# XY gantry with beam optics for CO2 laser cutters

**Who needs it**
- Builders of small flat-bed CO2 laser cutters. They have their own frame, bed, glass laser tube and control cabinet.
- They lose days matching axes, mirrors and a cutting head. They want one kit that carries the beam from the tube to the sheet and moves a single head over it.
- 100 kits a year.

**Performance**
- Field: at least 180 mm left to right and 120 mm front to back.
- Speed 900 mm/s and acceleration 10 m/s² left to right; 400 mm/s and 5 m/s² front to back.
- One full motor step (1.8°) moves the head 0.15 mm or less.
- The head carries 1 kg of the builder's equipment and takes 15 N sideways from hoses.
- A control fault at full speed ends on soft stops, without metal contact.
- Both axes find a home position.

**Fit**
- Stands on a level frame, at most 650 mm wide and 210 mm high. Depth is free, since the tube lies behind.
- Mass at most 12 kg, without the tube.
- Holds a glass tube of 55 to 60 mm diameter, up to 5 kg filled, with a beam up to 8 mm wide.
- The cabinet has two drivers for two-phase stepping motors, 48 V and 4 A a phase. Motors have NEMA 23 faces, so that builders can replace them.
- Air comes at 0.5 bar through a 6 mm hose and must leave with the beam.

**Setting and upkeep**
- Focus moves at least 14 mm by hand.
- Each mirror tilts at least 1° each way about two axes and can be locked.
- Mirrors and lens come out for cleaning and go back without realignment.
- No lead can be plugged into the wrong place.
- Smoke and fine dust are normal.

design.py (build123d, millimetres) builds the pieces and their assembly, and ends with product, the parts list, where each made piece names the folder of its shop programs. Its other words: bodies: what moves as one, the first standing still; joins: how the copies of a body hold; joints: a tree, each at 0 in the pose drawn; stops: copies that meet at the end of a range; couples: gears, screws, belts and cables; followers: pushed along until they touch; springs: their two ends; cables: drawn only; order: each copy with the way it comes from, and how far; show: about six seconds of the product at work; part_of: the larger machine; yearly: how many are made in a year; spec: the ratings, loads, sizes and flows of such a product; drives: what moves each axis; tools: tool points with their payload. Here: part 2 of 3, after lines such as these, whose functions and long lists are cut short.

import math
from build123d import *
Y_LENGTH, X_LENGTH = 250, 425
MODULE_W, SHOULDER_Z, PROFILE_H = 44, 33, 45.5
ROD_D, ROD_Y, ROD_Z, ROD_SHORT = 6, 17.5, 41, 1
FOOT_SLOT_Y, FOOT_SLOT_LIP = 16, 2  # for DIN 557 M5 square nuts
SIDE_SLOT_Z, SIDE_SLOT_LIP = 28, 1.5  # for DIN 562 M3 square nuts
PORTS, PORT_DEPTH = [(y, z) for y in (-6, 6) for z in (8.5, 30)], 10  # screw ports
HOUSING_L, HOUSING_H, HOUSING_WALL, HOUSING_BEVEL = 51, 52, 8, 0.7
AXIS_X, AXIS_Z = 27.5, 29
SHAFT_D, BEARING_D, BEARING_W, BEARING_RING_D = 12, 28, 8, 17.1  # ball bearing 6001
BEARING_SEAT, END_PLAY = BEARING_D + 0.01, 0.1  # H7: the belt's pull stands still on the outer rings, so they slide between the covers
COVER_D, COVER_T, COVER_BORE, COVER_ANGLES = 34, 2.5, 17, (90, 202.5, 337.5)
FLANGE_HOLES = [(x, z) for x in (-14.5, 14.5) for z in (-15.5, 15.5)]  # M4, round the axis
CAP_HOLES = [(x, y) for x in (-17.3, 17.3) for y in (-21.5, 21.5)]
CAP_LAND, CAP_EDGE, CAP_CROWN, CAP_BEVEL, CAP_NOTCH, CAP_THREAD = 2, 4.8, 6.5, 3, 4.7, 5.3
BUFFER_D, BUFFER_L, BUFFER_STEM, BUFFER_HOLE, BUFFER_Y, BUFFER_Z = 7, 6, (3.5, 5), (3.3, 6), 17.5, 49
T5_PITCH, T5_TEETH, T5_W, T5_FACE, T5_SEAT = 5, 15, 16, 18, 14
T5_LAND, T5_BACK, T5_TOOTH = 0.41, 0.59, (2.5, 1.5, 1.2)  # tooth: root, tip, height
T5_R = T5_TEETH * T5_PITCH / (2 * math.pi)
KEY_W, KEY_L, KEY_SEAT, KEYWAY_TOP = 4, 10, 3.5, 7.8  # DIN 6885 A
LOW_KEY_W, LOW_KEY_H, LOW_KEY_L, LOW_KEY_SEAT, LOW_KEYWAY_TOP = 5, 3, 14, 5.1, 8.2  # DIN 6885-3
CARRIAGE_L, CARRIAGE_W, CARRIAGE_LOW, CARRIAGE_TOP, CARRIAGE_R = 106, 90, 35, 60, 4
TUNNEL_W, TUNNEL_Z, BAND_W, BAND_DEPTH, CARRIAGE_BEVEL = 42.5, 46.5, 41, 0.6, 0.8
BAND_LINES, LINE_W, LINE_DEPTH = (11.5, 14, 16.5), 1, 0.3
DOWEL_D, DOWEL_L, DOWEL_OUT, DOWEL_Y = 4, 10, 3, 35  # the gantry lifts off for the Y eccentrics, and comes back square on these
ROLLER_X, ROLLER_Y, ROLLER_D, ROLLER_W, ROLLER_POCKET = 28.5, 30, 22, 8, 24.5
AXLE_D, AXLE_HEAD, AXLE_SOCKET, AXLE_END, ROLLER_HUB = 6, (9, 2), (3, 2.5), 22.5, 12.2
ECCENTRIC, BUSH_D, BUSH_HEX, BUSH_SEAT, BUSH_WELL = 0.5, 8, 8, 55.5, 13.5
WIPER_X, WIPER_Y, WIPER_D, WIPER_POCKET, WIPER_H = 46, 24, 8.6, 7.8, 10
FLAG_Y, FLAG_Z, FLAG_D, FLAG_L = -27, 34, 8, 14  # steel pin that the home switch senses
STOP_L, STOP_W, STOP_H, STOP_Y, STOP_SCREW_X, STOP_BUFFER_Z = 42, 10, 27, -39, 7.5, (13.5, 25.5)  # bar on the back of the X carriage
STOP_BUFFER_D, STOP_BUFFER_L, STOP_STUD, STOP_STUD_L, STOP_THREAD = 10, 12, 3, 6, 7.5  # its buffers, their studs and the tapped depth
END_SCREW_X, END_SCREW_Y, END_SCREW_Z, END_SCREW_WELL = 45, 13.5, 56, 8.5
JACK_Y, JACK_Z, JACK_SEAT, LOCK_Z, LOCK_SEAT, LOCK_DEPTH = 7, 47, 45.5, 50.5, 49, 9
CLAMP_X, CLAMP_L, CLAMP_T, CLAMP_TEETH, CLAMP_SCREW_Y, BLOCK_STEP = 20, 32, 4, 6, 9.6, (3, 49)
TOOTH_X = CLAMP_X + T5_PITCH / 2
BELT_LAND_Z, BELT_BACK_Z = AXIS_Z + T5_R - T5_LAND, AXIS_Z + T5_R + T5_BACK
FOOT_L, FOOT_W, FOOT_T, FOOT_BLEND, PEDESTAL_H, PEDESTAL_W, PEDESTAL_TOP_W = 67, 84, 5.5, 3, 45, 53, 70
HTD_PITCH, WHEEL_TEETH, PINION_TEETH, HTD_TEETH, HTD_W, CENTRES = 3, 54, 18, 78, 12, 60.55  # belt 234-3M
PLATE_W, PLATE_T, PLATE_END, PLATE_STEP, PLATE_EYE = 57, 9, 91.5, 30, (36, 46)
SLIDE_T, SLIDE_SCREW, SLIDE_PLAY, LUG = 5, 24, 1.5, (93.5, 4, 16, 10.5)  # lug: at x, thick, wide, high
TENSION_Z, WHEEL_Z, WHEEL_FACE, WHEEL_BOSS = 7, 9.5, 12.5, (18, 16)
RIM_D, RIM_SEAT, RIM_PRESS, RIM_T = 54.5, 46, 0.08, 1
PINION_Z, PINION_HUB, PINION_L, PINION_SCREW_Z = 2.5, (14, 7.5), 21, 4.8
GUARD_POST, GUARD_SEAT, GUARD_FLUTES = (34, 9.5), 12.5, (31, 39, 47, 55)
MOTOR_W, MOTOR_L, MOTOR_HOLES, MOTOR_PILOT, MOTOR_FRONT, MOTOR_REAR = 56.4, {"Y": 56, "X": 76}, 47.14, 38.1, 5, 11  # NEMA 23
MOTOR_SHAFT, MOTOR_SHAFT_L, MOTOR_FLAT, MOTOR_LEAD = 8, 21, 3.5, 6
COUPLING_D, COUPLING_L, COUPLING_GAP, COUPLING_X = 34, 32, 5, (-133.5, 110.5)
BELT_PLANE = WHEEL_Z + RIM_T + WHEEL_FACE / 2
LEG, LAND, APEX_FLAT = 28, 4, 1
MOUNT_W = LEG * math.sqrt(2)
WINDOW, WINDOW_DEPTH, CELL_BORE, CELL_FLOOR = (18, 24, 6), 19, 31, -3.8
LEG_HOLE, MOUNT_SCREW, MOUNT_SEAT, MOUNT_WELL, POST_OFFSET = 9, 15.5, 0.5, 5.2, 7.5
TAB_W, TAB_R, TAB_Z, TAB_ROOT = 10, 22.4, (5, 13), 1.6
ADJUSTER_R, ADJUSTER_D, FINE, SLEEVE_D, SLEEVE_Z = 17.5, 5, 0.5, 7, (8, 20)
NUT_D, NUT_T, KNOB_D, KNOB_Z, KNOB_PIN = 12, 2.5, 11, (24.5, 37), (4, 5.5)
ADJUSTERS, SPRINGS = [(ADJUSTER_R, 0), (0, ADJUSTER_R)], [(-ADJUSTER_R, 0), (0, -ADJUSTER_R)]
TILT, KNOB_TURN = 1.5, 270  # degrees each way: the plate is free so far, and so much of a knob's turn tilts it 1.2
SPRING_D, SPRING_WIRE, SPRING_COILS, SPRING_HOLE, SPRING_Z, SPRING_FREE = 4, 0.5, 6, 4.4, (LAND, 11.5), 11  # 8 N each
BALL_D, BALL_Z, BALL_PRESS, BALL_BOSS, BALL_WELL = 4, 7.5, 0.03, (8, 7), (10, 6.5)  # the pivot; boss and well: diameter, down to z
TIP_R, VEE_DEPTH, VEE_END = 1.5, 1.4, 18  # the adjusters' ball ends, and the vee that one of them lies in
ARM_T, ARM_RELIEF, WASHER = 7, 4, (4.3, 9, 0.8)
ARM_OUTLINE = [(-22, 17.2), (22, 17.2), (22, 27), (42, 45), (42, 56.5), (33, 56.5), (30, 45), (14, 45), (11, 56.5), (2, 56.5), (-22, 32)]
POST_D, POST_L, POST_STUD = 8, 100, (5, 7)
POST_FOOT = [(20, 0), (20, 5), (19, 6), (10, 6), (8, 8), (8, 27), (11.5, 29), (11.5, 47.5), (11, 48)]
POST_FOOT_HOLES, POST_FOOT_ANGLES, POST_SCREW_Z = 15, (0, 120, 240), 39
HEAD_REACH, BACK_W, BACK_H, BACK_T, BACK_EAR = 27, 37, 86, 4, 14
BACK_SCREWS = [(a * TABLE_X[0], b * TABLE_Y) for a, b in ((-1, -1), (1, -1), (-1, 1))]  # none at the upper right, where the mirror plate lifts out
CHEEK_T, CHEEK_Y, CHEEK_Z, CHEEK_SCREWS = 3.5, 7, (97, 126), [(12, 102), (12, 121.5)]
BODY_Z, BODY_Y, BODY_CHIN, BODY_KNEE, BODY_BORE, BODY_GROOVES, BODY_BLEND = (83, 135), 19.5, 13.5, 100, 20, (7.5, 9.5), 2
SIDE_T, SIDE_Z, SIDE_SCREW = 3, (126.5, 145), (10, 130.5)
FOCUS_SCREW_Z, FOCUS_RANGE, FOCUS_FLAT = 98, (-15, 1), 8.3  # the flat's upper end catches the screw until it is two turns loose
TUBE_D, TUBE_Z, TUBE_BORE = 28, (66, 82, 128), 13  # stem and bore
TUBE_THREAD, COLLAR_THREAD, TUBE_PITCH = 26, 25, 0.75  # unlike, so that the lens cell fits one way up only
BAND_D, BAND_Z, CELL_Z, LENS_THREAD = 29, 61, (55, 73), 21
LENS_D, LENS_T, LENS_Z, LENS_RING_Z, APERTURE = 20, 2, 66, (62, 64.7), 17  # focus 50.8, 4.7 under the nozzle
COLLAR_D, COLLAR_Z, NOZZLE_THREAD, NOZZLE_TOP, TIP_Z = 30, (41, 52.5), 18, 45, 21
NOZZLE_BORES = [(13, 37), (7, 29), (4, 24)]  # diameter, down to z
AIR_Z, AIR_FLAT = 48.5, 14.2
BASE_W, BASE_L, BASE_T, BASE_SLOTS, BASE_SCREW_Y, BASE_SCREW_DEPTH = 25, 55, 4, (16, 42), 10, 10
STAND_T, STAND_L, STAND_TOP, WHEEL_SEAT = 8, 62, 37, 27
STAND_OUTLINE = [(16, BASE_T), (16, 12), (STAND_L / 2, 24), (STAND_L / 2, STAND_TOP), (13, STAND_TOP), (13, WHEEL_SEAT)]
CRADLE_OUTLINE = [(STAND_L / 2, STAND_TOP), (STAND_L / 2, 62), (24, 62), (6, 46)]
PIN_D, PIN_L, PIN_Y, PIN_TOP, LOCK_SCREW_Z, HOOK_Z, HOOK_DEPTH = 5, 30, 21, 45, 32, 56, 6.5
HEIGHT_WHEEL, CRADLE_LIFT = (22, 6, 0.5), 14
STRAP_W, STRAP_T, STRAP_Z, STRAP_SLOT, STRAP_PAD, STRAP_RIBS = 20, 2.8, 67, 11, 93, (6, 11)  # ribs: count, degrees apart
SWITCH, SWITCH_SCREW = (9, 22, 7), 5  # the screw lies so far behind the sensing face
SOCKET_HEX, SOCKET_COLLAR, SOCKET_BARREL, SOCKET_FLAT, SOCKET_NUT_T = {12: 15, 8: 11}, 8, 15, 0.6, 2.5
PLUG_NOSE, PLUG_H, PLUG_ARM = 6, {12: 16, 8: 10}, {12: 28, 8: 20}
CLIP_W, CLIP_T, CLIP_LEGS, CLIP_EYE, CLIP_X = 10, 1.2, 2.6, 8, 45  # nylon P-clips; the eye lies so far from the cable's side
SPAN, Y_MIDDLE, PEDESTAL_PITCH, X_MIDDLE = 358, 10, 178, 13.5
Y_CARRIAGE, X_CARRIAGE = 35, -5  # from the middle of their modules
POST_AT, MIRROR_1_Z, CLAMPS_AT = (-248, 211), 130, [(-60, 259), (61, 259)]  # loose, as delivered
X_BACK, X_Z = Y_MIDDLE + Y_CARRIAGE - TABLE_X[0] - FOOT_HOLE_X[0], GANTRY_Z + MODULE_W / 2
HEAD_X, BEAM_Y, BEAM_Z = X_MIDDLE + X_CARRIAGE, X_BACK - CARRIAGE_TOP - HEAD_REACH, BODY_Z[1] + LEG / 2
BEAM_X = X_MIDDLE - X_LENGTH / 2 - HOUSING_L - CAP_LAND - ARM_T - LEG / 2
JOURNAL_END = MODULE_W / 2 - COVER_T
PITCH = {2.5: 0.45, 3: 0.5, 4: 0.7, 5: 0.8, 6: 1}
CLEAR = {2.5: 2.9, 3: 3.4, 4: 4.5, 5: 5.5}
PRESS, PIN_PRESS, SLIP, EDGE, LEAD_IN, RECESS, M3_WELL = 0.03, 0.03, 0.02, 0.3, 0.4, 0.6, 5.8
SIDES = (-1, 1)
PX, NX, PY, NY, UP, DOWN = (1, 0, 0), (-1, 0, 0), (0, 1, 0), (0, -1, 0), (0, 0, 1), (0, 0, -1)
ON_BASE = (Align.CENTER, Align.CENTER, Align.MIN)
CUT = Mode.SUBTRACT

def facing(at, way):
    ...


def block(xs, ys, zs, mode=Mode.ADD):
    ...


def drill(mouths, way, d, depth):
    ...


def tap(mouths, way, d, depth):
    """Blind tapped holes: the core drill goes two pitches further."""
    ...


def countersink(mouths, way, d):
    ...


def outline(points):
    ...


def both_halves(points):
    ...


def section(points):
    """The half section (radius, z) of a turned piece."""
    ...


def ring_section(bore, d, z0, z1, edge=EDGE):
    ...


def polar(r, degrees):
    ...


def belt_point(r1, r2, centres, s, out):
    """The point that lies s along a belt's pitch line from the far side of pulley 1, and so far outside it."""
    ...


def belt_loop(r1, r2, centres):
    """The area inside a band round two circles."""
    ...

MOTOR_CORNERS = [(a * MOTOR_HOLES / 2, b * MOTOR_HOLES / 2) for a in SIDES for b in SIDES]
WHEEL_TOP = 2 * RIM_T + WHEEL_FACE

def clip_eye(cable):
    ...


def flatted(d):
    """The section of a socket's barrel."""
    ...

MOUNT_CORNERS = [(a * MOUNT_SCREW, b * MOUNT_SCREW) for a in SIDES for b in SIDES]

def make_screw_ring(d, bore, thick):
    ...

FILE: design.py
SLEEVE_OUTSIDE = [(SLEEVE_D / 2 - 0.2, SLEEVE_Z[0]), ((SLEEVE_D + PRESS) / 2, SLEEVE_Z[0] + 0.5), ((SLEEVE_D + PRESS) / 2, TAB_Z[1]), (3.9, TAB_Z[1]), (3.9, SLEEVE_Z[1])]


def make_adjuster_bush():
    with BuildPart() as bush:
        revolve(section([(ADJUSTER_D / 2, SLEEVE_Z[0]), *SLEEVE_OUTSIDE, (ADJUSTER_D / 2, SLEEVE_Z[1])]), Axis.Z)
    return bush.part


ADJUSTER_END = KNOB_Z[0] + KNOB_PIN[1]
KNOB_FLOOR = ADJUSTER_END + 1.5
ADJUSTER_OUTSIDE = [(TIP_R, LAND + TIP_R), (ADJUSTER_D / 2, LAND + ADJUSTER_D / 2), (ADJUSTER_D / 2, KNOB_Z[0]), ((KNOB_PIN[0] + PRESS) / 2, KNOB_Z[0]),
                    ((KNOB_PIN[0] + PRESS) / 2, ADJUSTER_END - 0.5), (KNOB_PIN[0] / 2 - 0.3, ADJUSTER_END)]


def make_adjuster():
    with BuildPart() as screw:
        with BuildSketch(Plane.XZ):
            with BuildLine():
                TangentArc((0, LAND), ADJUSTER_OUTSIDE[0], tangent=(1, 0))
                Polyline(*ADJUSTER_OUTSIDE, (0, ADJUSTER_END), (0, LAND))
            make_face()
        revolve(axis=Axis.Z)
    return screw.part


def make_lock_nut():
    with BuildPart() as nut:
        revolve(ring_section(ADJUSTER_D, NUT_D, 0, NUT_T), Axis.Z)
    return nut.part


KNOB_OUTSIDE = [(KNOB_D / 2 - 0.5, KNOB_Z[0]), (KNOB_D / 2, KNOB_Z[0] + 0.5), (KNOB_D / 2, KNOB_Z[1] - 3), (KNOB_D / 2 - 0.4, KNOB_Z[1] - 2.6),
                (KNOB_D / 2 - 0.4, KNOB_Z[1] - 0.8), (KNOB_D / 2 - 1.2, KNOB_Z[1])]


def make_knob():
    with BuildPart() as knob:
        revolve(section([(0, KNOB_Z[0]), *KNOB_OUTSIDE, (0, KNOB_Z[1])]), Axis.Z)
        drill([(0, 0, KNOB_Z[0])], UP, KNOB_PIN[0], KNOB_FLOOR - KNOB_Z[0])  # H7
    return knob.part


def make_mirror_spring():
    with BuildPart() as spring:
        Cylinder(SPRING_D / 2, SPRING_Z[1] - SPRING_Z[0], align=ON_BASE)
        drill([(0, 0, 0)], UP, SPRING_D - 2 * SPRING_WIRE, SPRING_FREE)
    return spring.part


ARM_HOLES = [(BEAM_Z - X_Z + s * MOUNT_SCREW, CARRIAGE_TOP + HEAD_REACH - LEG_HOLE - HOUSING_H / 2) for s in SIDES]


def make_mirror_bracket():
    """Stands on the seats of the end cap's two front screws; z = 0 is the face that carries mirror 2."""
    seats = [at for at in CAP_HOLES if at[1] > 0]
    with BuildPart() as bracket:
        with BuildSketch() as plan:
            Polygon(*ARM_OUTLINE, align=None)
            fillet(plan.vertices(), 3.2)
        extrude(amount=ARM_T)
        with BuildSketch(Plane.XY.offset(ARM_T)) as relief:  # clear of the cap's crown
            Rectangle(2 * MODULE_W, HOUSING_H + 6)
            with Locations(*[(x + math.copysign(5.7, x), y + 5.7) for x, y in seats]):
                RectangleRounded(20, 20, 4.3, mode=CUT)
            fillet(relief.vertices().group_by(Axis.Y)[-1].sort_by(Axis.X)[2:4], 3.2)
        extrude(amount=-ARM_RELIEF, mode=CUT)
        drill([(*at, 0) for at in seats], UP, CLEAR[4], ARM_T)
        drill([(*at, 0) for at in ARM_HOLES], UP, CLEAR[3], ARM_T)
    return bracket.part


POST_OUTSIDE = [(POST_D / 2 - 0.5, -POST_L), (POST_D / 2, 0.5 - POST_L), (POST_D / 2, 0), (1.9, 0), (1.9, 2), (POST_STUD[0] / 2, 2),
                (POST_STUD[0] / 2, POST_STUD[1] - 0.6), (1.9, POST_STUD[1])]


def make_mirror_post():
    with BuildPart() as post:
        revolve(section([(0, -POST_L), *POST_OUTSIDE, (0, POST_STUD[1])]), Axis.Z)
    return post.part


def make_post_foot():
    with BuildPart() as foot:
        top = POST_FOOT[-1][1]
        revolve(section([(0, 0), *POST_FOOT, (0, top)]), Axis.Z)
        drill([(0, 0, 0)], UP, POST_D + 0.1, top)
        countersink([(0, 0, top)], DOWN, POST_D + 1)
        drill([(*polar(POST_FOOT_HOLES, a), 0) for a in POST_FOOT_ANGLES], UP, CLEAR[4], POST_FOOT[2][1])
        drill([(0, 0, POST_SCREW_Z)], PX, 4, POST_FOOT[0][0])
    return foot.part


# ======== Head

def make_head_bracket():
    with BuildPart() as bracket:
        with BuildSketch(Plane.XZ.offset(-HEAD_REACH)) as back:
            with Locations((0, X_Z)):
                Rectangle(BACK_W, BACK_H)
            chamfer(back.vertices().group_by(Axis.Y)[-1].sort_by(Axis.X)[-1], BACK_W - BACK_EAR)
            fillet(back.vertices(), 4)
            with Locations(*[(x, X_Z + z) for x, z in BACK_SCREWS]):
                Circle(CLEAR[5] / 2, mode=CUT)
        extrude(amount=BACK_T)
        for s in SIDES:
            block((s * LEG / 2, s * (LEG / 2 + CHEEK_T)), (CHEEK_Y, HEAD_REACH - BACK_T), CHEEK_Z)
        drill([(-BACK_W / 2, y, z) for y, z in CHEEK_SCREWS], PX, CLEAR[3], BACK_W)
    return bracket.part


def make_head_body():
    low, high = BODY_Z
    with BuildPart() as body:
        with BuildSketch(Plane.YZ) as side:  # the front sweeps in toward the lens tube
            Polygon((-BODY_CHIN, low), (BODY_CHIN, low), (BODY_Y, low + 7), (BODY_Y, high), (-BODY_Y, high), (-BODY_Y, BODY_KNEE), (-BODY_CHIN, low + 6), align=None)
            fillet([v for v in side.vertices() if v.X < 0 and low < v.Y < high], 12)
        extrude(amount=LEG / 2, both=True)
        fillet([edge for edge in body.faces().filter_by(Axis.X).edges() if edge.center().Y < -BODY_BORE / 2], BODY_BLEND)
        drill([(0, 0, low)], UP, BODY_BORE, high - low)  # H7
        countersink([(0, 0, low)], UP, BODY_BORE + 2 * LEAD_IN)
        with BuildSketch(Plane.XZ.offset(BODY_Y)):  # badge recess between fine grooves
            with Locations((0, (BODY_KNEE + high) / 2 + 1)):
                SlotOverall(26, 8, rotation=90)
                with Locations(*[(s * x, 0) for s in SIDES for x in BODY_GROOVES]):
                    Rectangle(LINE_W, high - low)
        extrude(amount=-RECESS, mode=CUT)
        for s in SIDES:
            tap([(s * LEG / 2, y, z) for y, z in CHEEK_SCREWS], (-s, 0, 0), 3, 6)
        tap([(-LEG / 2, s * SIDE_SCREW[0], SIDE_SCREW[1]) for s in SIDES], PX, 3, 6)
        drill([(0, 0, FOCUS_SCREW_Z)], PX, 4, LEG)
    return body.part


SIDE_HOLES = [(s * y, z) for y, z in (SIDE_SCREW, (MOUNT_SCREW, BEAM_Z - LEG_HOLE)) for s in SIDES]


def make_head_side_plate():
    low, high = SIDE_Z
    with BuildPart() as plate:
        with BuildSketch() as plan:
            Polygon(*both_halves([(BODY_CHIN + 1, low), (BODY_Y + 0.5, low + 8), (BODY_Y + 0.5, high)]), align=None)
            fillet(plan.vertices(), 2)
            with Locations((0, BEAM_Z)):
                RectangleRounded(WINDOW[1] - 2, WINDOW[0], WINDOW[2], mode=CUT)
        extrude(amount=SIDE_T)
        drill([(*at, 0) for at in SIDE_HOLES], UP, CLEAR[3], SIDE_T)
    return plate.part


STEM_R, FLAT_Z = BODY_BORE / 2 - 0.03, (FOCUS_SCREW_Z - FOCUS_RANGE[1] - 3, FOCUS_SCREW_Z - FOCUS_RANGE[0] + 2)
TUBE_OUTSIDE = [(TUBE_D / 2 - 0.3, TUBE_Z[0]), (TUBE_D / 2, TUBE_Z[0] + 0.3), (TUBE_D / 2, TUBE_Z[1] - 0.5), (TUBE_D / 2 - 0.5, TUBE_Z[1]),
                (STEM_R, TUBE_Z[1]), (STEM_R, TUBE_Z[2] - 0.5), (STEM_R - 0.5, TUBE_Z[2])]
TUBE_INSIDE = [(TUBE_THREAD / 2, TUBE_Z[0]), (TUBE_THREAD / 2, CELL_Z[1] + 3), (TUBE_BORE / 2, CELL_Z[1] + 3), (TUBE_BORE / 2, TUBE_Z[2])]


def make_lens_tube():
    with BuildPart() as tube:
        revolve(section(TUBE_OUTSIDE + TUBE_INSIDE[::-1]), Axis.Z)
        block((FOCUS_FLAT, TUBE_D), (-LEG, LEG), FLAT_Z, CUT)  # for the focus screw
    return tube.part


def spigot(d, shoulder, end):
    """A threaded spigot with its relief and lead-in, from the shoulder to the end."""
    way, root = math.copysign(1, end - shoulder), d / 2 - 0.6
    return [(root, shoulder), (root, shoulder + 1.5 * way), (d / 2, shoulder + 1.5 * way), (d / 2, end - 0.6 * way), (root, end)]


LENS_CELL_OUTSIDE = spigot(COLLAR_THREAD, BAND_Z, CELL_Z[0])[::-1] + [(BAND_D / 2, BAND_Z), (BAND_D / 2, TUBE_Z[0])] + spigot(TUBE_THREAD, TUBE_Z[0], CELL_Z[1])
LENS_CELL_INSIDE = [(LENS_THREAD / 2, CELL_Z[0]), (LENS_THREAD / 2, LENS_Z + 0.5), (LENS_D / 2 + 0.1, LENS_Z + 0.5), (LENS_D / 2 + 0.1, LENS_Z + LENS_T + 0.2),
                    (APERTURE / 2, LENS_Z + LENS_T + 0.2), (APERTURE / 2, CELL_Z[1])]


def make_lens_cell():
    with BuildPart() as cell:
        revolve(section(LENS_CELL_OUTSIDE + LENS_CELL_INSIDE[::-1]), Axis.Z)
    return cell.part


def make_lens_ring():
    return make_screw_ring(LENS_THREAD, APERTURE, LENS_RING_Z[1] - LENS_RING_Z[0])


AIR_BODY_OUTSIDE = [(COLLAR_D / 2 - 1, COLLAR_Z[0]), (COLLAR_D / 2, COLLAR_Z[0] + 1), (COLLAR_D / 2, COLLAR_Z[1]), (TUBE_D / 2 - 0.25, COLLAR_Z[1] + 0.5), (TUBE_D / 2 - 0.25, BAND_Z)]
AIR_BODY_INSIDE = [(NOZZLE_THREAD / 2, COLLAR_Z[0]), (NOZZLE_THREAD / 2, NOZZLE_TOP + 0.5), ((NOZZLE_THREAD - TUBE_PITCH) / 2, NOZZLE_TOP + 0.5),
                   ((NOZZLE_THREAD - TUBE_PITCH) / 2, COLLAR_Z[1]), (COLLAR_THREAD / 2, COLLAR_Z[1]), (COLLAR_THREAD / 2, BAND_Z)]


def make_nozzle_body():
    with BuildPart() as body:
        revolve(section(AIR_BODY_OUTSIDE + AIR_BODY_INSIDE[::-1]), Axis.Z)
        block((AIR_FLAT, COLLAR_D), (-LEG, LEG), (COLLAR_Z[0], BAND_Z), CUT)
        drill([(0, 0, AIR_Z)], PX, 5, COLLAR_D)  # air port M5
    return body.part


NOZZLE_OUTSIDE = [(1.6, TIP_Z), (11.5, COLLAR_Z[0] - 2), (11.5, COLLAR_Z[0])] + spigot(NOZZLE_THREAD, COLLAR_Z[0], NOZZLE_TOP)
ORIFICE, DRILL_POINT = 2, 0.3


def make_nozzle():
    with BuildPart() as nozzle:
        revolve(section([(ORIFICE / 2, TIP_Z), *NOZZLE_OUTSIDE, (ORIFICE / 2, NOZZLE_TOP)]), Axis.Z)
        for d, z in NOZZLE_BORES:
            revolve(section([(0, z - DRILL_POINT * d), (d / 2, z), (d / 2, NOZZLE_TOP), (0, NOZZLE_TOP)]), Axis.Z, mode=CUT)
    return nozzle.part


# ======== Tube clamps

def make_clamp_base():
    with BuildPart() as base:
        with BuildSketch():
            RectangleRounded(BASE_W, BASE_L, 2)
            with GridLocations(*BASE_SLOTS, 2, 2):
                SlotOverall(7, CLEAR[4], rotation=90, mode=CUT)
        extrude(amount=BASE_T)
        screws = [(0, s * BASE_SCREW_Y, 0) for s in SIDES]
        drill(screws, UP, CLEAR[4], BASE_T)
        countersink(screws, UP, 8.96)
    return base.part


def make_clamp_stand():
    with BuildPart() as stand:
        with BuildSketch(Plane.YZ) as side:
            Polygon(*both_halves(STAND_OUTLINE), align=None)
            fillet([v for v in side.vertices() if BASE_T < v.Y < WHEEL_SEAT], 5)
        extrude(amount=STAND_T / 2, both=True)
        tap([(0, s * BASE_SCREW_Y, BASE_T) for s in SIDES], UP, 4, BASE_SCREW_DEPTH)
        drill([(0, 0, BASE_T)], UP, CLEAR[4], WHEEL_SEAT)
        drill([(0, s * PIN_Y, STAND_TOP) for s in SIDES], DOWN, PIN_D + 0.1, STAND_TOP)
        for s in SIDES:
            drill([(0, s * PIN_Y, LOCK_SCREW_Z)], (0, s, 0), 4, PIN_Y)
    return stand.part


def make_tube_cradle():
    with BuildPart() as cradle:
        with BuildSketch(Plane.YZ) as side:
            Polygon(*both_halves(CRADLE_OUTLINE), align=None)
            fillet(side.vertices().group_by(Axis.Y)[1], 3.5)
            fillet(side.vertices().group_by(Axis.Y)[-1], 1.5)
        extrude(amount=STAND_T / 2, both=True)
        drill([(0, s * PIN_Y, STAND_TOP) for s in SIDES], UP, PIN_D - PIN_PRESS, PIN_TOP - STAND_TOP + 1)
        drill([(0, 0, STAND_TOP)], UP, 4, STAND_TOP)
        countersink([(0, 0, CRADLE_OUTLINE[-1][1])], DOWN, 6.72)
        for s in SIDES:
            tap([(0, s * STAND_L / 2, HOOK_Z)], (0, -s, 0), 4, HOOK_DEPTH)
    return cradle.part


def make_height_wheel():
    with BuildPart() as wheel:
        revolve(ring_section(4, HEIGHT_WHEEL[0], 0, *HEIGHT_WHEEL[1:]), Axis.Z)
    return wheel.part


def arch(radius, low):
    """The area under the strap's bow."""
    with BuildSketch(Plane.YZ) as area:
        with Locations((0, STRAP_Z)):
            Circle(radius)
            Rectangle(2 * radius, 2 * radius, align=(Align.CENTER, Align.MAX), mode=CUT)
            Rectangle(2 * radius, STRAP_Z - low, align=(Align.CENTER, Align.MAX))
    return area.sketch


def make_tube_strap():
    inner, low = STAND_L / 2, HOOK_Z - 7
    with BuildPart() as strap:
        extrude(arch(inner + STRAP_T, low), amount=STRAP_W / 2, both=True)
        with BuildSketch(Plane.YZ):  # ribs across the pad
            with Locations((0, STRAP_Z)), PolarLocations(inner + STRAP_T - 0.8, STRAP_RIBS[0], 90 - STRAP_RIBS[1] * (STRAP_RIBS[0] - 1) / 2, STRAP_RIBS[0] * STRAP_RIBS[1]):
                Circle(1.7)
        extrude(amount=STRAP_W / 2, both=True)
        extrude(arch(inner, low), amount=STRAP_W, both=True, mode=CUT)
        fillet(strap.edges().filter_by(Axis.Y).group_by(Axis.Z)[0], 9)
        with BuildSketch(Plane.XZ) as eye:  # each end is a long eye that hooks under a screw
            Polygon(*both_halves([(2.1, HOOK_Z), (STRAP_SLOT / 2, HOOK_Z + 6), (STRAP_SLOT / 2, STRAP_PAD)]), align=None)
            fillet(eye.vertices().group_by(Axis.Y)[-1], 1.5)
            with Locations((0, HOOK_Z)):
                Circle(2.1)
        extrude(amount=STAND_L, both=True, mode=CUT)
    return strap.part


# ======== Bought parts

def make_screw(standard, d, length):
    """Socket screws: the shank points to -z."""
    r, tip = d / 2, 0.12 * d
    shank = [(0, -length), (r - tip, -length), (r, tip - length)]
    if standard == "ISO4762":
        head, key = {2.5: (2.25, 2), 3: (2.75, 2.5), 4: (3.5, 3), 5: (4.25, 4)}[d]
        top, rim = d, [(r, 0), (head, 0), (head, 0.9 * d), (0.9 * head, d)]
    elif standard == "ISO7380":
        top, key = 0.55 * d, {4: 2.5, 5: 3}[d]
        rim = [(r, 0), (0.95 * d, 0), (0.95 * d, 0.15 * top), (0.86 * d, 0.4 * top), (0.38 * d, top)]
    elif standard == "ISO10642":
        top, key, rim = 0, {3: 2, 4: 2.5}[d], [(r, -0.62 * d), (1.12 * d, 0)]
    else:
        top, key, rim = 0, r, [(r, 0)]
    with BuildPart() as screw:
        revolve(section(shank + rim + [(0, top)]), Axis.Z)
        with BuildSketch(Plane.XY.offset(top)):
            RegularPolygon(key / 2, 6, major_radius=False)
        extrude(amount=-(0.55 if standard == "ISO4762" else 0.4) * d, mode=CUT)
    return screw.part


def make_thumb_screw(d, length, head, high):
    with BuildPart() as screw:
        revolve(ring_section(0, head, 0, high, 0.5), Axis.Z)
        revolve(section([(0, -length), (d / 2 - 0.3, -length), (d / 2, 0.3 - length), (d / 2, 0), (0, 0)]), Axis.Z)
    return screw.part


def make_square_nut(d, flats, thick):
    with BuildPart() as nut:
        Box(flats, flats, thick, align=ON_BASE)
        drill([(0, 0, 0)], UP, d, thick)
    return nut.part


def make_ring(bore, d, high, edge=EDGE):
    with BuildPart() as ring:
        revolve(ring_section(bore, d, 0, high, edge), Axis.Z)
    return ring.part


def make_roller_tyre():
    with BuildPart() as tyre:
        revolve(ring_section(ROLLER_HUB + 0.04, ROLLER_D, 0, ROLLER_W), Axis.Z)
        with Locations((0, 0, ROLLER_W / 2)):
            Torus(ROLLER_Y - ROD_Y + SLIP, ROD_D / 2 + SLIP, mode=CUT)
    return tyre.part


def make_key(wide, high, length):
    with BuildPart() as key:
        with BuildSketch(Plane.YZ):
            SlotOverall(length, wide, rotation=90)
        extrude(amount=high)
    return key.part


def make_stop_buffer():
    with BuildPart() as buffer:
        revolve(ring_section(0, STOP_BUFFER_D, 0, STOP_BUFFER_L), Axis.Z)
        with Locations(facing((0, 0, 0), DOWN)):
            Cylinder(STOP_STUD / 2, STOP_STUD_L, align=ON_BASE)
    return buffer.part


def make_pivot_ball():
    with BuildPart() as ball:
        Sphere(BALL_D / 2)
    return ball.part


def make_belt(r1, r2, centres, pitch, teeth, first, land, back, tooth, wide):
    root, tip, high = tooth
    shape = [(-root / 2, -land), (-tip / 2, -land - high), (tip / 2, -land - high), (root / 2, -land)]
    with BuildPart() as belt:
        extrude(belt_loop(r1 + back, r2 + back, centres), amount=wide / 2, both=True)
        with BuildSketch():
            Polygon(*outline([belt_point(r1, r2, centres, first + k * pitch + s, out) for k in range(teeth) for s, out in shape]), align=None)
        extrude(amount=wide, both=True, mode=CUT)
    return belt.part


def long_belt_teeth(length):
    return round(2 * (length + 2 * AXIS_X) / T5_PITCH) + T5_TEETH


def make_long_belt(length, carriage):
    first = T5_R * math.pi / 2 + AXIS_X + length / 2 + carriage + TOOTH_X
    return make_belt(T5_R, T5_R, length + 2 * AXIS_X, T5_PITCH, long_belt_teeth(length), first, T5_LAND, T5_BACK, T5_TOOTH, T5_W)


def motor_section(z, notched=True):
    with BuildSketch(Plane.XY.offset(z)) as shape:
        Rectangle(MOTOR_W, MOTOR_W)
        chamfer(shape.vertices(), 2)
        if notched:  # room for the screws' heads
            with GridLocations(MOTOR_HOLES + 10.4, MOTOR_HOLES + 10.4, 2, 2):
                RectangleRounded(20, 20, 4.8, mode=CUT)
    return shape.sketch


def make_motor_caps(length):
    with BuildPart() as caps:
        extrude(motor_section(0, notched=False), amount=-MOTOR_FRONT)
        extrude(motor_section(-MOTOR_FRONT), amount=-MOTOR_FRONT)
        extrude(motor_section(-length), amount=MOTOR_REAR)
        Cylinder(MOTOR_PILOT / 2, 1.6, align=ON_BASE)
        drill([(0, 0, 2)], DOWN, MOTOR_SHAFT + 0.1, length - 2)
        drill([(*at, 0) for at in MOTOR_CORNERS], DOWN, 5.1, MOTOR_FRONT)
        block((MOTOR_W / 2, MOTOR_W / 2 + 2), (-5, 5), (MOTOR_LEAD - length - 4, MOTOR_LEAD - length + 4))  # the lead's grommet
    return caps.part


def make_motor_stator(length):
    with BuildPart() as stator:
        extrude(motor_section(-2 * MOTOR_FRONT), amount=2 * MOTOR_FRONT + MOTOR_REAR - length)
        drill([(0, 0, 0)], DOWN, 30.4, length)
    return stator.part


def make_motor_rotor(length):
    with BuildPart() as rotor:
        revolve(ring_section(0, MOTOR_SHAFT, 5 - length, MOTOR_SHAFT_L, 0.5), Axis.Z)
        revolve(ring_section(0, 30, MOTOR_REAR - length + 0.2, -2 * MOTOR_FRONT - 0.2), Axis.Z)
        block((MOTOR_FLAT, MOTOR_SHAFT), (-MOTOR_SHAFT, MOTOR_SHAFT), (MOTOR_SHAFT_L - 16, MOTOR_SHAFT_L), CUT)
    return rotor.part


COUPLING_SCREW, COUPLING_BOLTS = (11, 12.5), 12.5  # clamp screw: off the axis, along it; bolt circle's radius


def make_coupling_hubs():
    with BuildPart() as hubs:
        for s in SIDES:
            revolve(ring_section(SHAFT_D, COUPLING_D, *sorted((s * COUPLING_GAP / 2, s * COUPLING_L / 2)), 0.7), Axis.Z)
            block((0, COUPLING_D), (-0.6, 0.6), (s * 8.5, s * COUPLING_L), CUT)  # clamp slits
            block((-4, COUPLING_D), (-COUPLING_D, COUPLING_D), (s * 8, s * 9), CUT)
            drill([(COUPLING_SCREW[0], 5, s * COUPLING_SCREW[1])], PY, M3_WELL, COUPLING_D)
            drill([(COUPLING_SCREW[0], 5, s * COUPLING_SCREW[1])], NY, 3, COUPLING_D)
    return hubs.part


def make_coupling_disc():
    bolt = make_screw("ISO4762", 3, 12)
    with BuildPart() as disc:
        revolve(ring_section(16, COUPLING_D - 1, -0.5, 0.5, 0.1), Axis.Z)
        for k in range(4):  # spacers, to each hub in turn
            with Locations(facing((*polar(COUPLING_BOLTS, 45 + 90 * k), 0), UP if k % 2 else DOWN)):
                Cylinder(3, COUPLING_GAP / 2, align=ON_BASE)
        with Locations(*[facing((COUPLING_SCREW[0], 5, s * COUPLING_SCREW[1]), PY) for s in SIDES]):
            add(bolt)
    return disc.part


def make_lens():
    with BuildPart() as lens:
        with BuildSketch(Plane.XZ):
            with BuildLine():
                Polyline((0, LENS_T + 0.7), (0, 0), (LENS_D / 2, 0), (LENS_D / 2, LENS_T))
                TangentArc((0, LENS_T + 0.7), (LENS_D / 2, LENS_T), tangent=(1, 0))
            make_face()
        revolve(axis=Axis.Z)
    return lens.part


def make_lens_o_ring():
    with BuildPart() as ring:
        Torus(APERTURE / 2 + 0.75, 0.75)
    return ring.part


ELBOW_X, ELBOW_TOP = 5.3, 14


def make_air_elbow():
    with BuildPart() as elbow:
        block((0, 9.3), (-4, 4), (-6, 4))
        with Locations(facing((0, 0, 0), NX)):
            Cylinder(2.5, 4.5, align=ON_BASE)
        with Locations((ELBOW_X, 0, 0)):
            Cylinder(3.6, 10.5, align=ON_BASE)
            Cylinder(2.1, ELBOW_TOP, align=ON_BASE)
        drill([(ELBOW_X, 0, -1.5)], UP, 2.6, 2 * ELBOW_TOP)
        drill([(ELBOW_X, 0, 0)], NX, 2.5, ELBOW_TOP)
    return elbow.part


def make_home_switch():
    with BuildPart() as switch:
        block((-SWITCH[0] / 2, SWITCH[0] / 2), (SWITCH_SCREW - SWITCH[1], SWITCH_SCREW), (0, SWITCH[2]))
        drill([(0, 0, 0)], UP, 3.2, SWITCH[2])
    return switch.part


def make_socket(d, pins):
    """A sealed feed-through: the machine's plug screws into its collar, the cabinet's onto its barrel."""
    barrel, insert, mouth = flatted(d), 0.34 * d, SOCKET_COLLAR - PLUG_NOSE - 0.5
    with BuildPart() as socket:
        with BuildSketch():
            RegularPolygon(SOCKET_HEX[d] / 2, 6, major_radius=False)
        extrude(amount=SOCKET_COLLAR)
        extrude(barrel, amount=SOCKET_BARREL, dir=DOWN)
        revolve(ring_section(2 * insert, d, mouth, SOCKET_COLLAR + 1, 0.1), Axis.Z, mode=CUT)
        block((insert - 1, insert + 0.1), (-0.7, 0.7), (mouth, SOCKET_COLLAR), CUT)  # for the plug's key
        drill([(0, 0, -SOCKET_BARREL)], UP, 2 * insert, PLUG_NOSE + 1)
        with Locations((0, 0, 1 - SOCKET_BARREL)), PolarLocations(0.6 * insert, pins, 45):
            Cylinder(d / 16, PLUG_NOSE, align=ON_BASE)
    return socket.part


def make_plug(d):
    """Angled, and moulded onto its lead, which leaves along x."""
    hollow = 0.35 * d
    with BuildPart() as plug:
        revolve(ring_section(2 * hollow, d, -PLUG_NOSE, 1), Axis.Z)
        block((hollow - 1, hollow + 0.1), (-0.6, 0.6), (-PLUG_NOSE, 0))
        revolve(ring_section(0, 1.25 * d, 0, PLUG_H[d] / 2, 0.5), Axis.Z)  # coupling nut
        revolve(ring_section(0, 1.1 * d, 0, PLUG_H[d] + d / 2, 1), Axis.Z)
        with Locations(facing((0, 0, PLUG_H[d]), PX)):
            Cone(0.42 * d, 0.33 * d, PLUG_ARM[d], align=ON_BASE)
    return plug.part


def make_cable_clip(cable):
    """The cable runs along y, and the legs lie on z = 0."""
    r, end = cable / 2 + CLIP_T, clip_eye(cable) + CLIP_W / 2
    with BuildPart() as clip:
        with BuildSketch(Plane.XZ):
            Rectangle(end, CLIP_LEGS, align=Align.MIN)
            with Locations((0, r)):
                Circle(r)
                Circle(cable / 2, mode=CUT)
            with Locations((0, CLIP_T)):
                Rectangle(end, CLIP_LEGS - 2 * CLIP_T, align=Align.MIN, mode=CUT)
        extrude(amount=CLIP_W / 2, both=True)
        drill([(clip_eye(cable), 0, 0)], UP, 4.4, CLIP_LEGS)
    return clip.part


def make_thin_nut(d, flats, thick):
    with BuildPart() as nut:
        with BuildSketch():
            RegularPolygon(flats / 2, 6, major_radius=False)
            Circle(d / 2, mode=CUT)
        extrude(amount=thick)
    return nut.part


# ======== Where each copy stands, what it moves with, and when it goes in

places, bodies, joins, joints, couples, stops, order = {}, {"frame": []}, [], [], [], [], []
screw_kinds, springs, followers = {}, [], []
HERE = Location()
SCREW_NAMES = {"ISO4762": "Cap screw", "ISO7380": "Button screw", "ISO10642": "Countersunk screw", "ISO4026": "Set screw"}


def frame_at(origin, x_dir, z_dir):
    return Plane(origin=origin, x_dir=x_dir, z_dir=z_dir).location


def point(frame, at):
    return [round(v, 3) for v in (frame * Pos(*at)).position]


def heading(frame, way):
    return [round(v, 5) for v in (frame * Pos(*way)).position - frame.position]


def copies(name, body, frame, spots):
    first = len(places.setdefault(name, [])) + 1
    places[name] += [frame * spot for spot in spots]
    names = [f"{name}-{first + k}" for k in range(len(spots))]
    bodies.setdefault(body, []).extend(names)
    return names


def step(steps, names, frame=HERE, way=None, travel=40):
    steps.append({"put": names, **({"from": heading(frame, way), "travel": travel} if way else {})})


def put(steps, name, body, frame, spots=(HERE,), way=None, travel=40, join=None):
    names = copies(name, body, frame, spots)
    step(steps, names, frame, way, travel)
    joins.extend([copy, *join] for copy in names if join)
    return names if len(names) > 1 else names[0]


def screws(steps, standard, d, length, body, frame, seats, out, sunk=2):
    name = f"{SCREW_NAMES[standard]} M{d}x{length}"
    screw_kinds[name] = (standard, d, length)
    return put(steps, name, body, frame, [facing(at, out) for at in seats], out, length + sunk)


def group(steps, name, inner, frame=HERE, way=None, travel=60):
    steps.append({"group": name, "steps": inner})
    step(steps, ["@" + name], frame, way, travel)


def hinge(name, on, frame):
    if all(joint["name"] != name for joint in joints):
        joints.append({"name": name, "type": "hinge", "on": on, "moves": name, "at": point(frame, (0, 0, 0)), "axis": heading(frame, UP)})

def fit_carriage(tag, frame, body, slide, rods):
    inner = []
    carriage = put(inner, "Carriage", body, frame)
    # The eccentrics give 0.5 each way and are locked by their axles, on Y before the gantry goes on; they have no joint
    put(inner, "Eccentric bush", body, frame, [frame_at((s * (ROLLER_X + ECCENTRIC), ROLLER_Y, BUSH_SEAT), (-s, 0, 0), UP) for s in SIDES], UP)
    spots = [Pos(a * ROLLER_X, b * ROLLER_Y, ROD_Z - ROLLER_W / 2) for b in SIDES for a in SIDES]
    for k, spot in enumerate(spots):
        roller = f"{tag} roller {k + 1}"
        hub, tyre = copies("Roller inner ring", body, frame, [spot]) + copies("Roller outer ring", roller, frame, [spot])
        step(inner, [hub, tyre], frame, DOWN)
        hinge(roller, body, frame * spot)
        couples.append({"follows": roller, "drive": slide, "between": [tyre, rods[k // 2]], "friction": True})
    put(inner, "Roller axle", body, frame, spots, DOWN)
    put(inner, "Wiper", body, frame, [Pos(a * WIPER_X, b * WIPER_Y, TUNNEL_Z - WIPER_H) for a in SIDES for b in SIDES], DOWN, join=(carriage, "press"))
    put(inner, "Flag pin", body, frame, [Pos(0, FLAG_Y, FLAG_Z)], DOWN, join=(carriage, "press"))
    if slide == "X":
        fit_stop_bar(inner, frame, carriage)
    else:
        put(inner, "Dowel", body, frame, [Pos(0, s * DOWEL_Y, CARRIAGE_TOP + DOWEL_OUT - DOWEL_L) for s in SIDES], UP, join=(carriage, "press"))
    return carriage, inner


def fit_belt_ends(steps, tag, frame, body):
    """Two low jack screws push each belt block inward; the high middle screw draws against them, locks them and keeps the block from tipping."""
    for k, end in enumerate((frame, frame * Rot(0, 0, 180))):
        inner = []
        put(inner, "Belt block", body, end, [Pos(CLAMP_X, 0, 0)])
        clamp = put(inner, "Belt clamp", body, end, [Pos(CLAMP_X, 0, BELT_LAND_Z)], DOWN)
        screws(inner, "ISO4762", 2.5, 12, body, end, [(CLAMP_X, s * CLAMP_SCREW_Y, BLOCK_STEP[1]) for s in SIDES], UP)
        put(inner, "End block", body, end, way=PX)
        screws(inner, "ISO4762", 3, 12, body, end, [(CLAMP_X + CLAMP_L / 2 + 12, s * JACK_Y, JACK_Z) for s in SIDES], PX)
        screws(inner, "ISO4762", 3, 20, body, end, [(LOCK_SEAT, 0, LOCK_Z)], PX)
        group(steps, f"{tag} belt end {k + 1}", inner, end, PX, X_LENGTH)
        screws(steps, "ISO4762", 4, 8, body, end, [(END_SCREW_X, s * END_SCREW_Y, END_SCREW_Z) for s in SIDES], UP)
    return clamp


def fit_stop_bar(steps, frame, carriage):
    """The X carriage hangs between the Y modules and never reaches its own module's buffers, so it carries four that meet the Y carriages."""
    inner = []
    put(steps, "Dowel", "head", frame, [Pos(0, STOP_Y, CARRIAGE_LOW - DOWEL_OUT)], DOWN, join=(carriage, "press"))
    put(inner, "Stop bar", "head", frame, [Pos(0, STOP_Y, 0)])
    for s, at, other in zip(SIDES, RANGE["X"], Y_CARRIAGES):
        spots = [facing((s * STOP_L / 2, STOP_Y, z), (s, 0, 0)) for z in STOP_BUFFER_Z]
        buffers = put(inner, "Stop buffer", "head", frame, spots, (s, 0, 0), 8)
        stops.append({"joint": "X", "at": at, "between": [buffers[0], other]})
    group(steps, "stop bar", inner, frame, DOWN)
    screws(steps, "ISO4762", 4, 35, "head", frame, [(s * STOP_SCREW_X, STOP_Y, CARRIAGE_LOW - STOP_H) for s in SIDES], DOWN)


def fit_cover(steps, side, body):
    put(steps, "Bearing cover", body, side, way=UP, travel=60)
    screws(steps, "ISO10642", 3, 8, body, side, [(*polar(COVER_D / 2, a), COVER_T) for a in COVER_ANGLES], UP)


def fit_housing(steps, frame, body, shaft_name, turning, spot):
    """A housing with its pulley, which stands at spot. Both bearings are pressed to the shaft's shoulders first; the whole then slides in against one cover."""
    housing = put(steps, "Pulley housing", body, frame, way=PX)
    screws(steps, "ISO4762", 4, 16, body, frame, [(HOUSING_WALL, y, z) for y, z in PORTS], PX)
    buffers = put(steps, "Buffer", body, frame, [facing((0, s * BUFFER_Y, BUFFER_Z), NX) for s in SIDES], NX, 8, join=(housing, "press"))
    keyed, seat = [], [Pos(0, 0, -END_PLAY - BEARING_W)]
    sides = [frame * frame_at((AXIS_X, s * JOURNAL_END, AXIS_Z), (-s, 0, 0), (0, s, 0)) for s in SIDES]
    far, near = sorted(sides, key=lambda side: Vector(heading(side, UP)).dot(Vector(heading(spot, UP))))
    shaft = put(keyed, shaft_name, turning, spot)
    put(keyed, "Low key", turning, spot, [Pos(LOW_KEY_SEAT, 0, 0)], PX, 10)
    wheel = put(keyed, "Belt pulley", turning, spot, way=UP, travel=90)
    for side in sides:
        put(keyed, "Belt flange", turning, side, [Pos(0, 0, T5_FACE / 2 - JOURNAL_END)], UP, 60, join=(shaft, "press"))
        outer, inner = copies("Bearing outer ring", body, side, seat) + copies("Bearing inner ring", turning, side, seat)
        step(keyed, [outer, inner], side, UP, 60)
        joins.append([inner, shaft, "press"])
    fit_cover(steps, far, body)
    group(steps, f"{shaft} with its pulley", keyed, spot, UP)
    fit_cover(steps, near, body)
    hinge(turning, body, spot)
    return wheel, buffers[0]


def cap_frame(frame):
    return frame * frame_at((HOUSING_L, 0, HOUSING_H / 2), PY, PX)


def build_module(tag, frame, size, length, at, body, rider, drive_shaft, driven, out, foot_nuts, side_nuts):
    """One belt module: size names its profile and slide, at is the carriage's place, and the drive shaft leaves on side out."""
    steps = []
    profile = put(steps, f"{size} profile", body, frame)
    rods = [put(steps, f"{size} rod", body, frame, [facing((0, s * ROD_Y, ROD_Z), PX)], (0, s, 0), join=(profile, "crimp")) for s in SIDES]
    put(steps, "Slot nut M5", body, frame, [Pos(x, s * FOOT_SLOT_Y, FOOT_SLOT_LIP) for x in foot_nuts for s in SIDES], PX, length)
    for x, s in side_nuts:
        put(steps, "Slot nut M3", body, frame, [frame_at((x, s * (MODULE_W / 2 - SIDE_SLOT_LIP), SIDE_SLOT_Z), PX, (0, -s, 0))], PX, length)
    carriage, inner = fit_carriage(tag, frame * Pos(at, 0, 0), rider, size, rods)
    group(steps, f"{tag} carriage", inner, frame, PX, length)
    clamp = fit_belt_ends(steps, tag, frame * Pos(at, 0, 0), rider)
    gap = UP if (length / 2 + AXIS_X - at - TOOTH_X) % T5_PITCH == 0 else DOWN  # where the pulleys' first gap meets a tooth
    ends, wheels = {1: frame * Pos(length / 2, 0, 0), -1: frame * Rot(0, 0, 180) * Pos(length / 2, 0, 0)}, {}
    for s, shaft, turning in ((1, drive_shaft, driven), (-1, "Return shaft", f"{tag} return pulley")):
        wheels[s], buffer = fit_housing(steps, ends[s], body, shaft, turning, frame * frame_at((s * (length / 2 + AXIS_X), 0, AXIS_Z), gap, (0, out, 0)))
        if size == "Y":
            stops.append({"joint": size, "at": RANGE[size][s > 0], "between": [carriage, buffer]})
    belt = copies(f"{size} belt", body, frame, [frame_at((-length / 2 - AXIS_X, 0, AXIS_Z), PX, NY)])
    steps.append({"put": belt, "in_place": "threaded"})
    if out > 0:
        couples.append({"follows": driven, "drive": size, "ratio": 360 / (T5_TEETH * T5_PITCH), "between": [wheels[1], clamp], "belt": belt[0]})
    couples.append({"follows": f"{tag} return pulley", "drive": driven, "between": [wheels[-1], wheels[1]], "belt": belt[0]})
    for s in SIDES:
        put(steps, "End cap", body, cap_frame(ends[s]), way=UP)
        under_mirror = size == "X" and s < 0
        screws(steps, "ISO4762", 4, 6, body, cap_frame(ends[s]), [(x, y, CAP_LAND) for x, y in CAP_HOLES if y < 0 or not under_mirror], UP)
    return steps


def fit_reducer(steps, tag, frame, body, driven, lead_turn):
    rotor_body, motor, inner = f"{tag} rotor", frame * Pos(CENTRES, 0, 0), []
    put(inner, "Motor slide", body, frame)  # set 1.5 each way, then clamped; it has no joint
    case = [Rot(0, 0, lead_turn)]
    caps, stator, rotor = copies(f"{tag} motor caps", body, motor, case) + copies(f"{tag} motor stator", body, motor, case) + copies(f"{tag} motor rotor", rotor_body, motor, [HERE])
    step(inner, [caps, stator, rotor], frame, DOWN)
    seats = [(*at, -MOTOR_FRONT - WASHER[2]) for at in MOTOR_CORNERS]
    put(inner, "Washer", body, motor, [Pos(*at) for at in seats], DOWN, 80)
    screws(inner, "ISO4762", 4, 10, body, motor, seats, DOWN, 70)
    pinion = put(inner, "Motor pulley", rotor_body, motor, [Pos(0, 0, PINION_Z)], UP)
    screws(inner, "ISO4026", 3, 4, rotor_body, motor, [(MOTOR_FLAT + 4, 0, PINION_Z + PINION_SCREW_Z)], PX)
    screws(inner, "ISO4026", 3, 3, rotor_body, motor, [(0, MOTOR_SHAFT / 2 + 3, PINION_Z + PINION_SCREW_Z)], PY)
    put(inner, "Reducer plate", body, frame, way=UP)
    screws(inner, "ISO4762", 4, 8, body, motor, [(s * SLIDE_SCREW, 0, PLATE_T) for s in SIDES], UP)
    put(inner, "Tension screw", body, frame, [facing((PLATE_END + THUMB_SCREWS["Tension screw"][1], 0, TENSION_Z), PX)], PX)
    group(steps, f"{tag} reducer", inner, frame, UP, 80)
    screws(steps, "ISO10642", 4, 16, body, frame, [(z, x, PLATE_T) for x, z in FLANGE_HOLES], UP)
    put(steps, "Key", driven, frame, [Pos(KEY_SEAT, 0, BELT_PLANE)], PX, 10)
    inner, hub = [], frame * Pos(0, 0, WHEEL_Z)
    wheel = put(inner, "Reduction pulley", driven, hub)
    put(inner, "Pulley flange", driven, hub, way=DOWN, join=(wheel, "press"))
    put(inner, "Pulley flange", driven, hub, [Pos(0, 0, WHEEL_TOP - RIM_T)], UP, join=(wheel, "press"))
    group(steps, f"{tag} reduction pulley", inner, frame, UP)
    screws(steps, "ISO4026", 3, 6, driven, frame, [(KEY_SEAT + KEY_W + 6, 0, BELT_PLANE)], PX, 16)
    belt = copies("Reducer belt", body, frame, [Pos(0, 0, BELT_PLANE)])
    steps.append({"put": belt, "in_place": "wound"})
    put(steps, "Belt guard", body, frame, [Pos(0, 0, PLATE_T)], UP)
    screws(steps, "ISO4762", 3, 16, body, frame, [(GUARD_POST[0], s * GUARD_POST[1], PLATE_T + GUARD_SEAT) for s in SIDES], UP)
    hinge(rotor_body, body, motor)
    couples.append({"follows": rotor_body, "drive": driven, "between": [pinion, wheel], "belt": belt[0]})
    return [stator, rotor], motor * case[0] * Pos(MOTOR_W / 2 + 2, 0, MOTOR_LEAD - MOTOR_L[tag])


def fit_switch(steps, frame, body, x, side):
    seat = frame * frame_at((x, side * MODULE_W / 2, SIDE_SLOT_Z), PX, (0, side, 0))
    put(steps, "Home switch", body, seat, way=UP)
    screws(steps, "ISO4762", 3, 12, body, seat, [(0, 0, SWITCH[2])], UP)
    return seat


def fit_clip(steps, body, frame, cable, sheet, post=0):
    """A P-clip, bolted through a sheet; the cable runs along y of what is returned."""
    eye, top = clip_eye(cable), post + CLIP_LEGS
    if post:
        put(steps, f"Clip post {post}", body, frame, [Pos(eye, 0, 0)], UP)
    put(steps, f"Cable clip {cable}", body, frame, [Pos(0, 0, post)], UP)
    put(steps, "Washer", body, frame, [Pos(eye, 0, top)], UP)
    screws(steps, "ISO4762", 4, post + 10, body, frame, [(eye, 0, top + WASHER[2])], UP)
    put(steps, "Nut M4", body, frame, [facing((eye, 0, -sheet), DOWN)], DOWN, 10)
    return frame * Pos(0, 0, post + CLIP_T + cable / 2)


def build_mirror_mount(tag, frame, body, turn, steers, corners=MOUNT_CORNERS):
    """The plate rocks on a ball in its middle. Each adjuster has a spring opposite, so they steer about two square axes, 29 mrad a turn;
    one stands in a vee and one on the flat, so the plate goes back as it was set. steers: each adjuster's axis, and the way that its spring turns it."""
    steps, inner, hood, back, tilting = [], [], [], frame * Rot(0, 0, turn), f"{tag} plate"
    prism = put(steps, "Mirror body", body, frame)
    plate = put(inner, "Mirror plate", tilting, back)
    put(inner, "Adjuster bush", tilting, back, [Pos(*at) for at in ADJUSTERS], UP, join=(plate, "press"))
    put(inner, "Mirror", tilting, back, way=DOWN)
    put(inner, "Mirror ring", tilting, back, [Rot(180, 0, 0)], DOWN)
    pivot = {"name": tag, "type": "ball", "on": body, "moves": tilting, "at": point(back, (0, 0, BALL_Z)), "axis": heading(back, UP),
             "range": {"tilt": [-TILT, TILT], "lean": [-TILT, TILT], "turn": [-1, 1]}}  # twisted, it climbs the vee's flanks and springs back
    joints.append(pivot)
    for k, (at, in_vee) in enumerate(zip(ADJUSTERS, (turn == 0, turn != 0))):
        spot, knob = [Pos(*at, (math.sqrt(2) - 1) * TIP_R - VEE_DEPTH if in_vee else 0)], f"{tag} knob {k + 1}"
        adjuster = put(inner, "Adjuster", knob, back, spot, UP)
        nut = put(inner, "Lock nut", tilting, back, [Pos(*at, SLEEVE_Z[1])], UP)
        put(inner, "Knob", knob, back, spot, UP, join=(adjuster, "press"))
        spring = put(inner, "Mirror spring", tilting, back, [Pos(*SPRINGS[k], SPRING_Z[0])], DOWN)
        springs.append({"copy": spring, "from": [body, point(back, (*SPRINGS[k], SPRING_Z[0]))], "to": [tilting, point(back, (*SPRINGS[k], SPRING_Z[1]))]})
        joints.append({"name": knob, "type": "screw", "on": tilting, "moves": knob, "at": point(back, (*at, TAB_Z[1])), "axis": heading(back, DOWN),
                       "pitch": FINE, "range": [-KNOB_TURN, KNOB_TURN], "holds_by": [nut, adjuster]})
        followers.append({"joint": f"{tag}.{steers[k][0]}", "between": [adjuster, prism], "toward": steers[k][1]})
        if in_vee:
            pivot["holds_by"] = [adjuster, prism]
    group(steps, tilting, inner, back, UP)
    cap = put(hood, "Mirror cap", body, back)
    put(hood, "Pivot ball", body, back, [Pos(0, 0, BALL_Z)], DOWN, join=(cap, "press"))
    group(steps, f"{tag} cap", hood, back, UP)
    screws(steps, "ISO4762", 2.5, 8, body, frame, [(*at, MOUNT_SEAT) for at in corners], DOWN)
    return steps


def fit_head(steps):
    frame, inner, tube = Pos(HEAD_X, BEAM_Y, 0), [], []
    put(steps, "Head bracket", "head", frame, way=NY)
    screws(steps, "ISO7380", 5, 12, "head", frame, [(x, HEAD_REACH - BACK_T, X_Z + z) for x, z in BACK_SCREWS], NY)
    put(inner, "Head body", "head", frame)
    reached = [at for at in MOUNT_CORNERS if at[0] > 0]  # the two wells that the head body covers stay empty, so the cap comes off in place
    group(inner, "mirror 3", build_mirror_mount("mirror 3", frame * frame_at((0, 0, BEAM_Z), (-1, 0, 1), (1, 0, 1)), "head", 0, [("lean", 1), ("tilt", -1)], reached), frame, UP)
    put(inner, "Head side plate", "head", frame, [frame_at((-LEG / 2, 0, 0), NY, NX)], NX)
    screws(inner, "ISO4762", 3, 8, "head", frame, [(-LEG / 2 - SIDE_T, y, z) for y, z in SIDE_HOLES], NX)
    group(steps, "head body", inner, frame, NY)
    for s in SIDES:
        screws(steps, "ISO4762", 3, 8, "head", frame, [(s * (LEG / 2 + CHEEK_T), y, z) for y, z in CHEEK_SCREWS], (s, 0, 0))
    put(tube, "Lens cell", "focus", frame)
    put(tube, "Lens", "focus", frame, [Pos(0, 0, LENS_Z)], DOWN)
    put(tube, "Lens O-ring", "focus", frame, [Pos(0, 0, (LENS_Z + LENS_RING_Z[1]) / 2)], DOWN)
    put(tube, "Lens ring", "focus", frame, [Pos(0, 0, LENS_RING_Z[1]) * Rot(180, 0, 0)], DOWN)  # plain face on the O-ring, slots toward the spanner
    put(tube, "Lens tube", "focus", frame, way=UP)
    put(tube, "Nozzle body", "focus", frame, way=DOWN)
    put(tube, "Nozzle", "focus", frame, way=DOWN)
    put(tube, "Air elbow", "focus", frame, [Pos(AIR_FLAT, 0, AIR_Z)], PX)
    group(steps, "lens tube", tube, frame, DOWN)
    put(steps, "Focus screw", "head", frame, [facing((FOCUS_FLAT + THUMB_SCREWS["Focus screw"][1], 0, FOCUS_SCREW_Z), PX)], PX)
    joints.append({"name": "focus", "type": "slide", "on": "head", "moves": "focus", "at": [HEAD_X, BEAM_Y, FOCUS_SCREW_Z], "axis": UP,
                   "range": FOCUS_RANGE, "holds_by": ["Focus screw-1", "Lens tube-1"]})
    stops.extend({"joint": "focus", "at": at, "between": ["Lens tube-1", other]} for at, other in zip(FOCUS_RANGE, ("Focus screw-1", "Head body-1")))


def fit_mirror_2(steps, cap):
    arm = cap * frame_at((0, 0, CAP_LAND + ARM_T), NX, DOWN)
    inner = build_mirror_mount("mirror 2", frame_at((BEAM_X, BEAM_Y, BEAM_Z), (-1, 1, 0), (-1, -1, 0)), "gantry", 90, [("tilt", -1), ("lean", -1)])
    put(inner, "Mirror bracket", "gantry", arm, way=UP)
    screws(inner, "ISO4762", 3, 12, "gantry", arm, [(*at, ARM_T) for at in ARM_HOLES], UP)
    group(steps, "mirror 2", inner, cap, UP)
    seats = [(x, y, -WASHER[2]) for x, y in CAP_HOLES if y > 0]
    put(steps, "Washer", "gantry", arm, [Pos(*at) for at in seats], DOWN)
    screws(steps, "ISO4762", 4, 14, "gantry", arm, seats, DOWN)


def fit_mirror_1(steps):
    foot, inner = Pos(*POST_AT) * Rot(0, 0, 45), []
    mount = frame_at((*POST_AT, MIRROR_1_Z), (-1, -1, 0), (-1, 1, 0)) * Pos(0, 0, POST_OFFSET)
    head = build_mirror_mount("mirror 1", mount, "post", 90, [("tilt", 1), ("lean", 1)])
    put(head, "Mirror post", "post", foot, [Pos(0, 0, MIRROR_1_Z - MOUNT_W / 2)], DOWN)
    put(inner, "Post foot", "post foot", foot)
    group(inner, "mirror 1", head, foot, UP)
    put(inner, "Post screw", "post foot", foot, [facing((POST_D / 2 + THUMB_SCREWS["Post screw"][1], 0, POST_SCREW_Z), PX)], PX)
    group(steps, "mirror 1 stand", inner, foot, UP)
    joints.append({"name": "mirror 1 place", "type": "slide", "on": "frame", "moves": "post foot", "at": [*POST_AT, 0], "axis": list(INTO_LINE.normalized()),
                   "range": [0, INTO_LINE.length], "loose": True})
    joints.append({"name": "mirror 1 height", "type": "slide", "on": "post foot", "moves": "post", "at": [*POST_AT, POST_SCREW_Z], "axis": UP,
                   "range": [0, 25], "comes_out": True, "holds_by": ["Post screw-1", "Mirror post-1"]})


def fit_tube_clamp(steps, tag, frame):
    inner, top, body = [], [], f"{tag} cradle"
    put(inner, "Clamp stand", "frame", frame)
    put(inner, "Clamp base", "frame", frame, way=DOWN)
    screws(inner, "ISO10642", 4, 12, "frame", frame, [(0, s * BASE_SCREW_Y, 0) for s in SIDES], DOWN)
    cradle = put(top, "Tube cradle", body, frame)
    pins = put(top, "Guide pin", body, frame, [Pos(0, s * PIN_Y, PIN_TOP - PIN_L) for s in SIDES], DOWN, join=(cradle, "press"))
    stud = screws(top, "ISO10642", 4, 35, body, frame, [(0, 0, CRADLE_OUTLINE[-1][1] + 1.12)], UP)
    wheel = put(top, "Height wheel", f"{tag} height wheel", frame, [Pos(0, 0, WHEEL_SEAT)], DOWN)
    group(inner, body, top, frame, UP)
    put(inner, "Tube strap", body, frame, way=UP)
    for s in SIDES:
        lock = put(inner, "Clamp screw", "frame", frame, [facing((0, s * (PIN_Y + PIN_D / 2 + THUMB_SCREWS["Clamp screw"][1]), LOCK_SCREW_Z), (0, s, 0))], (0, s, 0))
        put(inner, "Hook screw", body, frame, [facing((0, s * (STAND_L / 2 + STRAP_T - 0.3), HOOK_Z), (0, s, 0))], (0, s, 0))
    group(steps, f"{tag} tube clamp", inner, frame, UP)
    joints.append({"name": f"{tag} tube height", "type": "slide", "on": "frame", "moves": body, "at": point(frame, (0, 0, STAND_TOP)), "axis": UP,
                   "range": [0, CRADLE_LIFT], "comes_out": True, "holds_by": [lock, pins[1]]})
    hinge(f"{tag} height wheel", "frame", frame * facing((0, 0, WHEEL_SEAT), DOWN))
    joints[-1] |= {"range": [0, round(360 * CRADLE_LIFT / PITCH[4])], "lifts_off": True}  # the weight of tube and cradle keeps it on its seat
    couples.append({"follows": f"{tag} tube height", "drive": f"{tag} height wheel", "ratio": PITCH[4] / 360, "between": [stud, wheel]})


THUMB_SCREWS = {"Tension screw": (3, 12, 9, 4), "Focus screw": (4, 10, 11, 10), "Post screw": (4, 16, 11, 3.5),
                "Clamp screw": (4, 12, 10, 4), "Hook screw": (4, 8, 9, 4)}  # thread, length, head, its height
LEFT, RIGHT = (frame_at((s * SPAN / 2, Y_MIDDLE, PEDESTAL_H), PY, UP) for s in SIDES)
CROSS = frame_at((X_MIDDLE, X_BACK, X_Z), PX, NY)
INTO_LINE = Vector(BEAM_X, CLAMPS_AT[0][1]) - Vector(polar(POST_OFFSET, 135)) - Vector(POST_AT)
SHAFT_Y, SHAFT_Z = Y_MIDDLE + Y_LENGTH / 2 + AXIS_X, PEDESTAL_H + AXIS_Z
PANEL = frame_at(((SPAN + MODULE_W) / 2, SHAFT_Y, SHAFT_Z), PY, PX)

# Y runs 132 from buffer to buffer. X runs 202 between the Y carriages, which leaves 3 to the front housings and 4.5 to the Y rods;
# a pair of buffers stops an overrun at full speed, force and payload within that room.
RANGE = {"Y": [s * ((Y_LENGTH - CARRIAGE_L) / 2 - BUFFER_L) - Y_CARRIAGE for s in SIDES],
         "X": [s * ((SPAN - CARRIAGE_W - STOP_L) / 2 - STOP_BUFFER_L) - HEAD_X for s in SIDES]}
# Home is rear right. Each switch passes 1 under the steel flag, trips 4 before the stop, stays tripped, and is set along its slot.
Y_SWITCH, X_SWITCH = Y_CARRIAGE + RANGE["Y"][1], X_CARRIAGE + RANGE["X"][1]
Y_CARRIAGES = ["Carriage-2", "Carriage-1"]  # left, right
joints += [{"name": "Y", "type": "slide", "on": "frame", "moves": "gantry", "at": point(RIGHT, (Y_CARRIAGE, 0, CARRIAGE_TOP)), "axis": PY, "range": RANGE["Y"]},
           {"name": "X", "type": "slide", "on": "gantry", "moves": "head", "at": point(CROSS, (X_CARRIAGE, 0, CARRIAGE_TOP)), "axis": PX, "range": RANGE["X"]}]
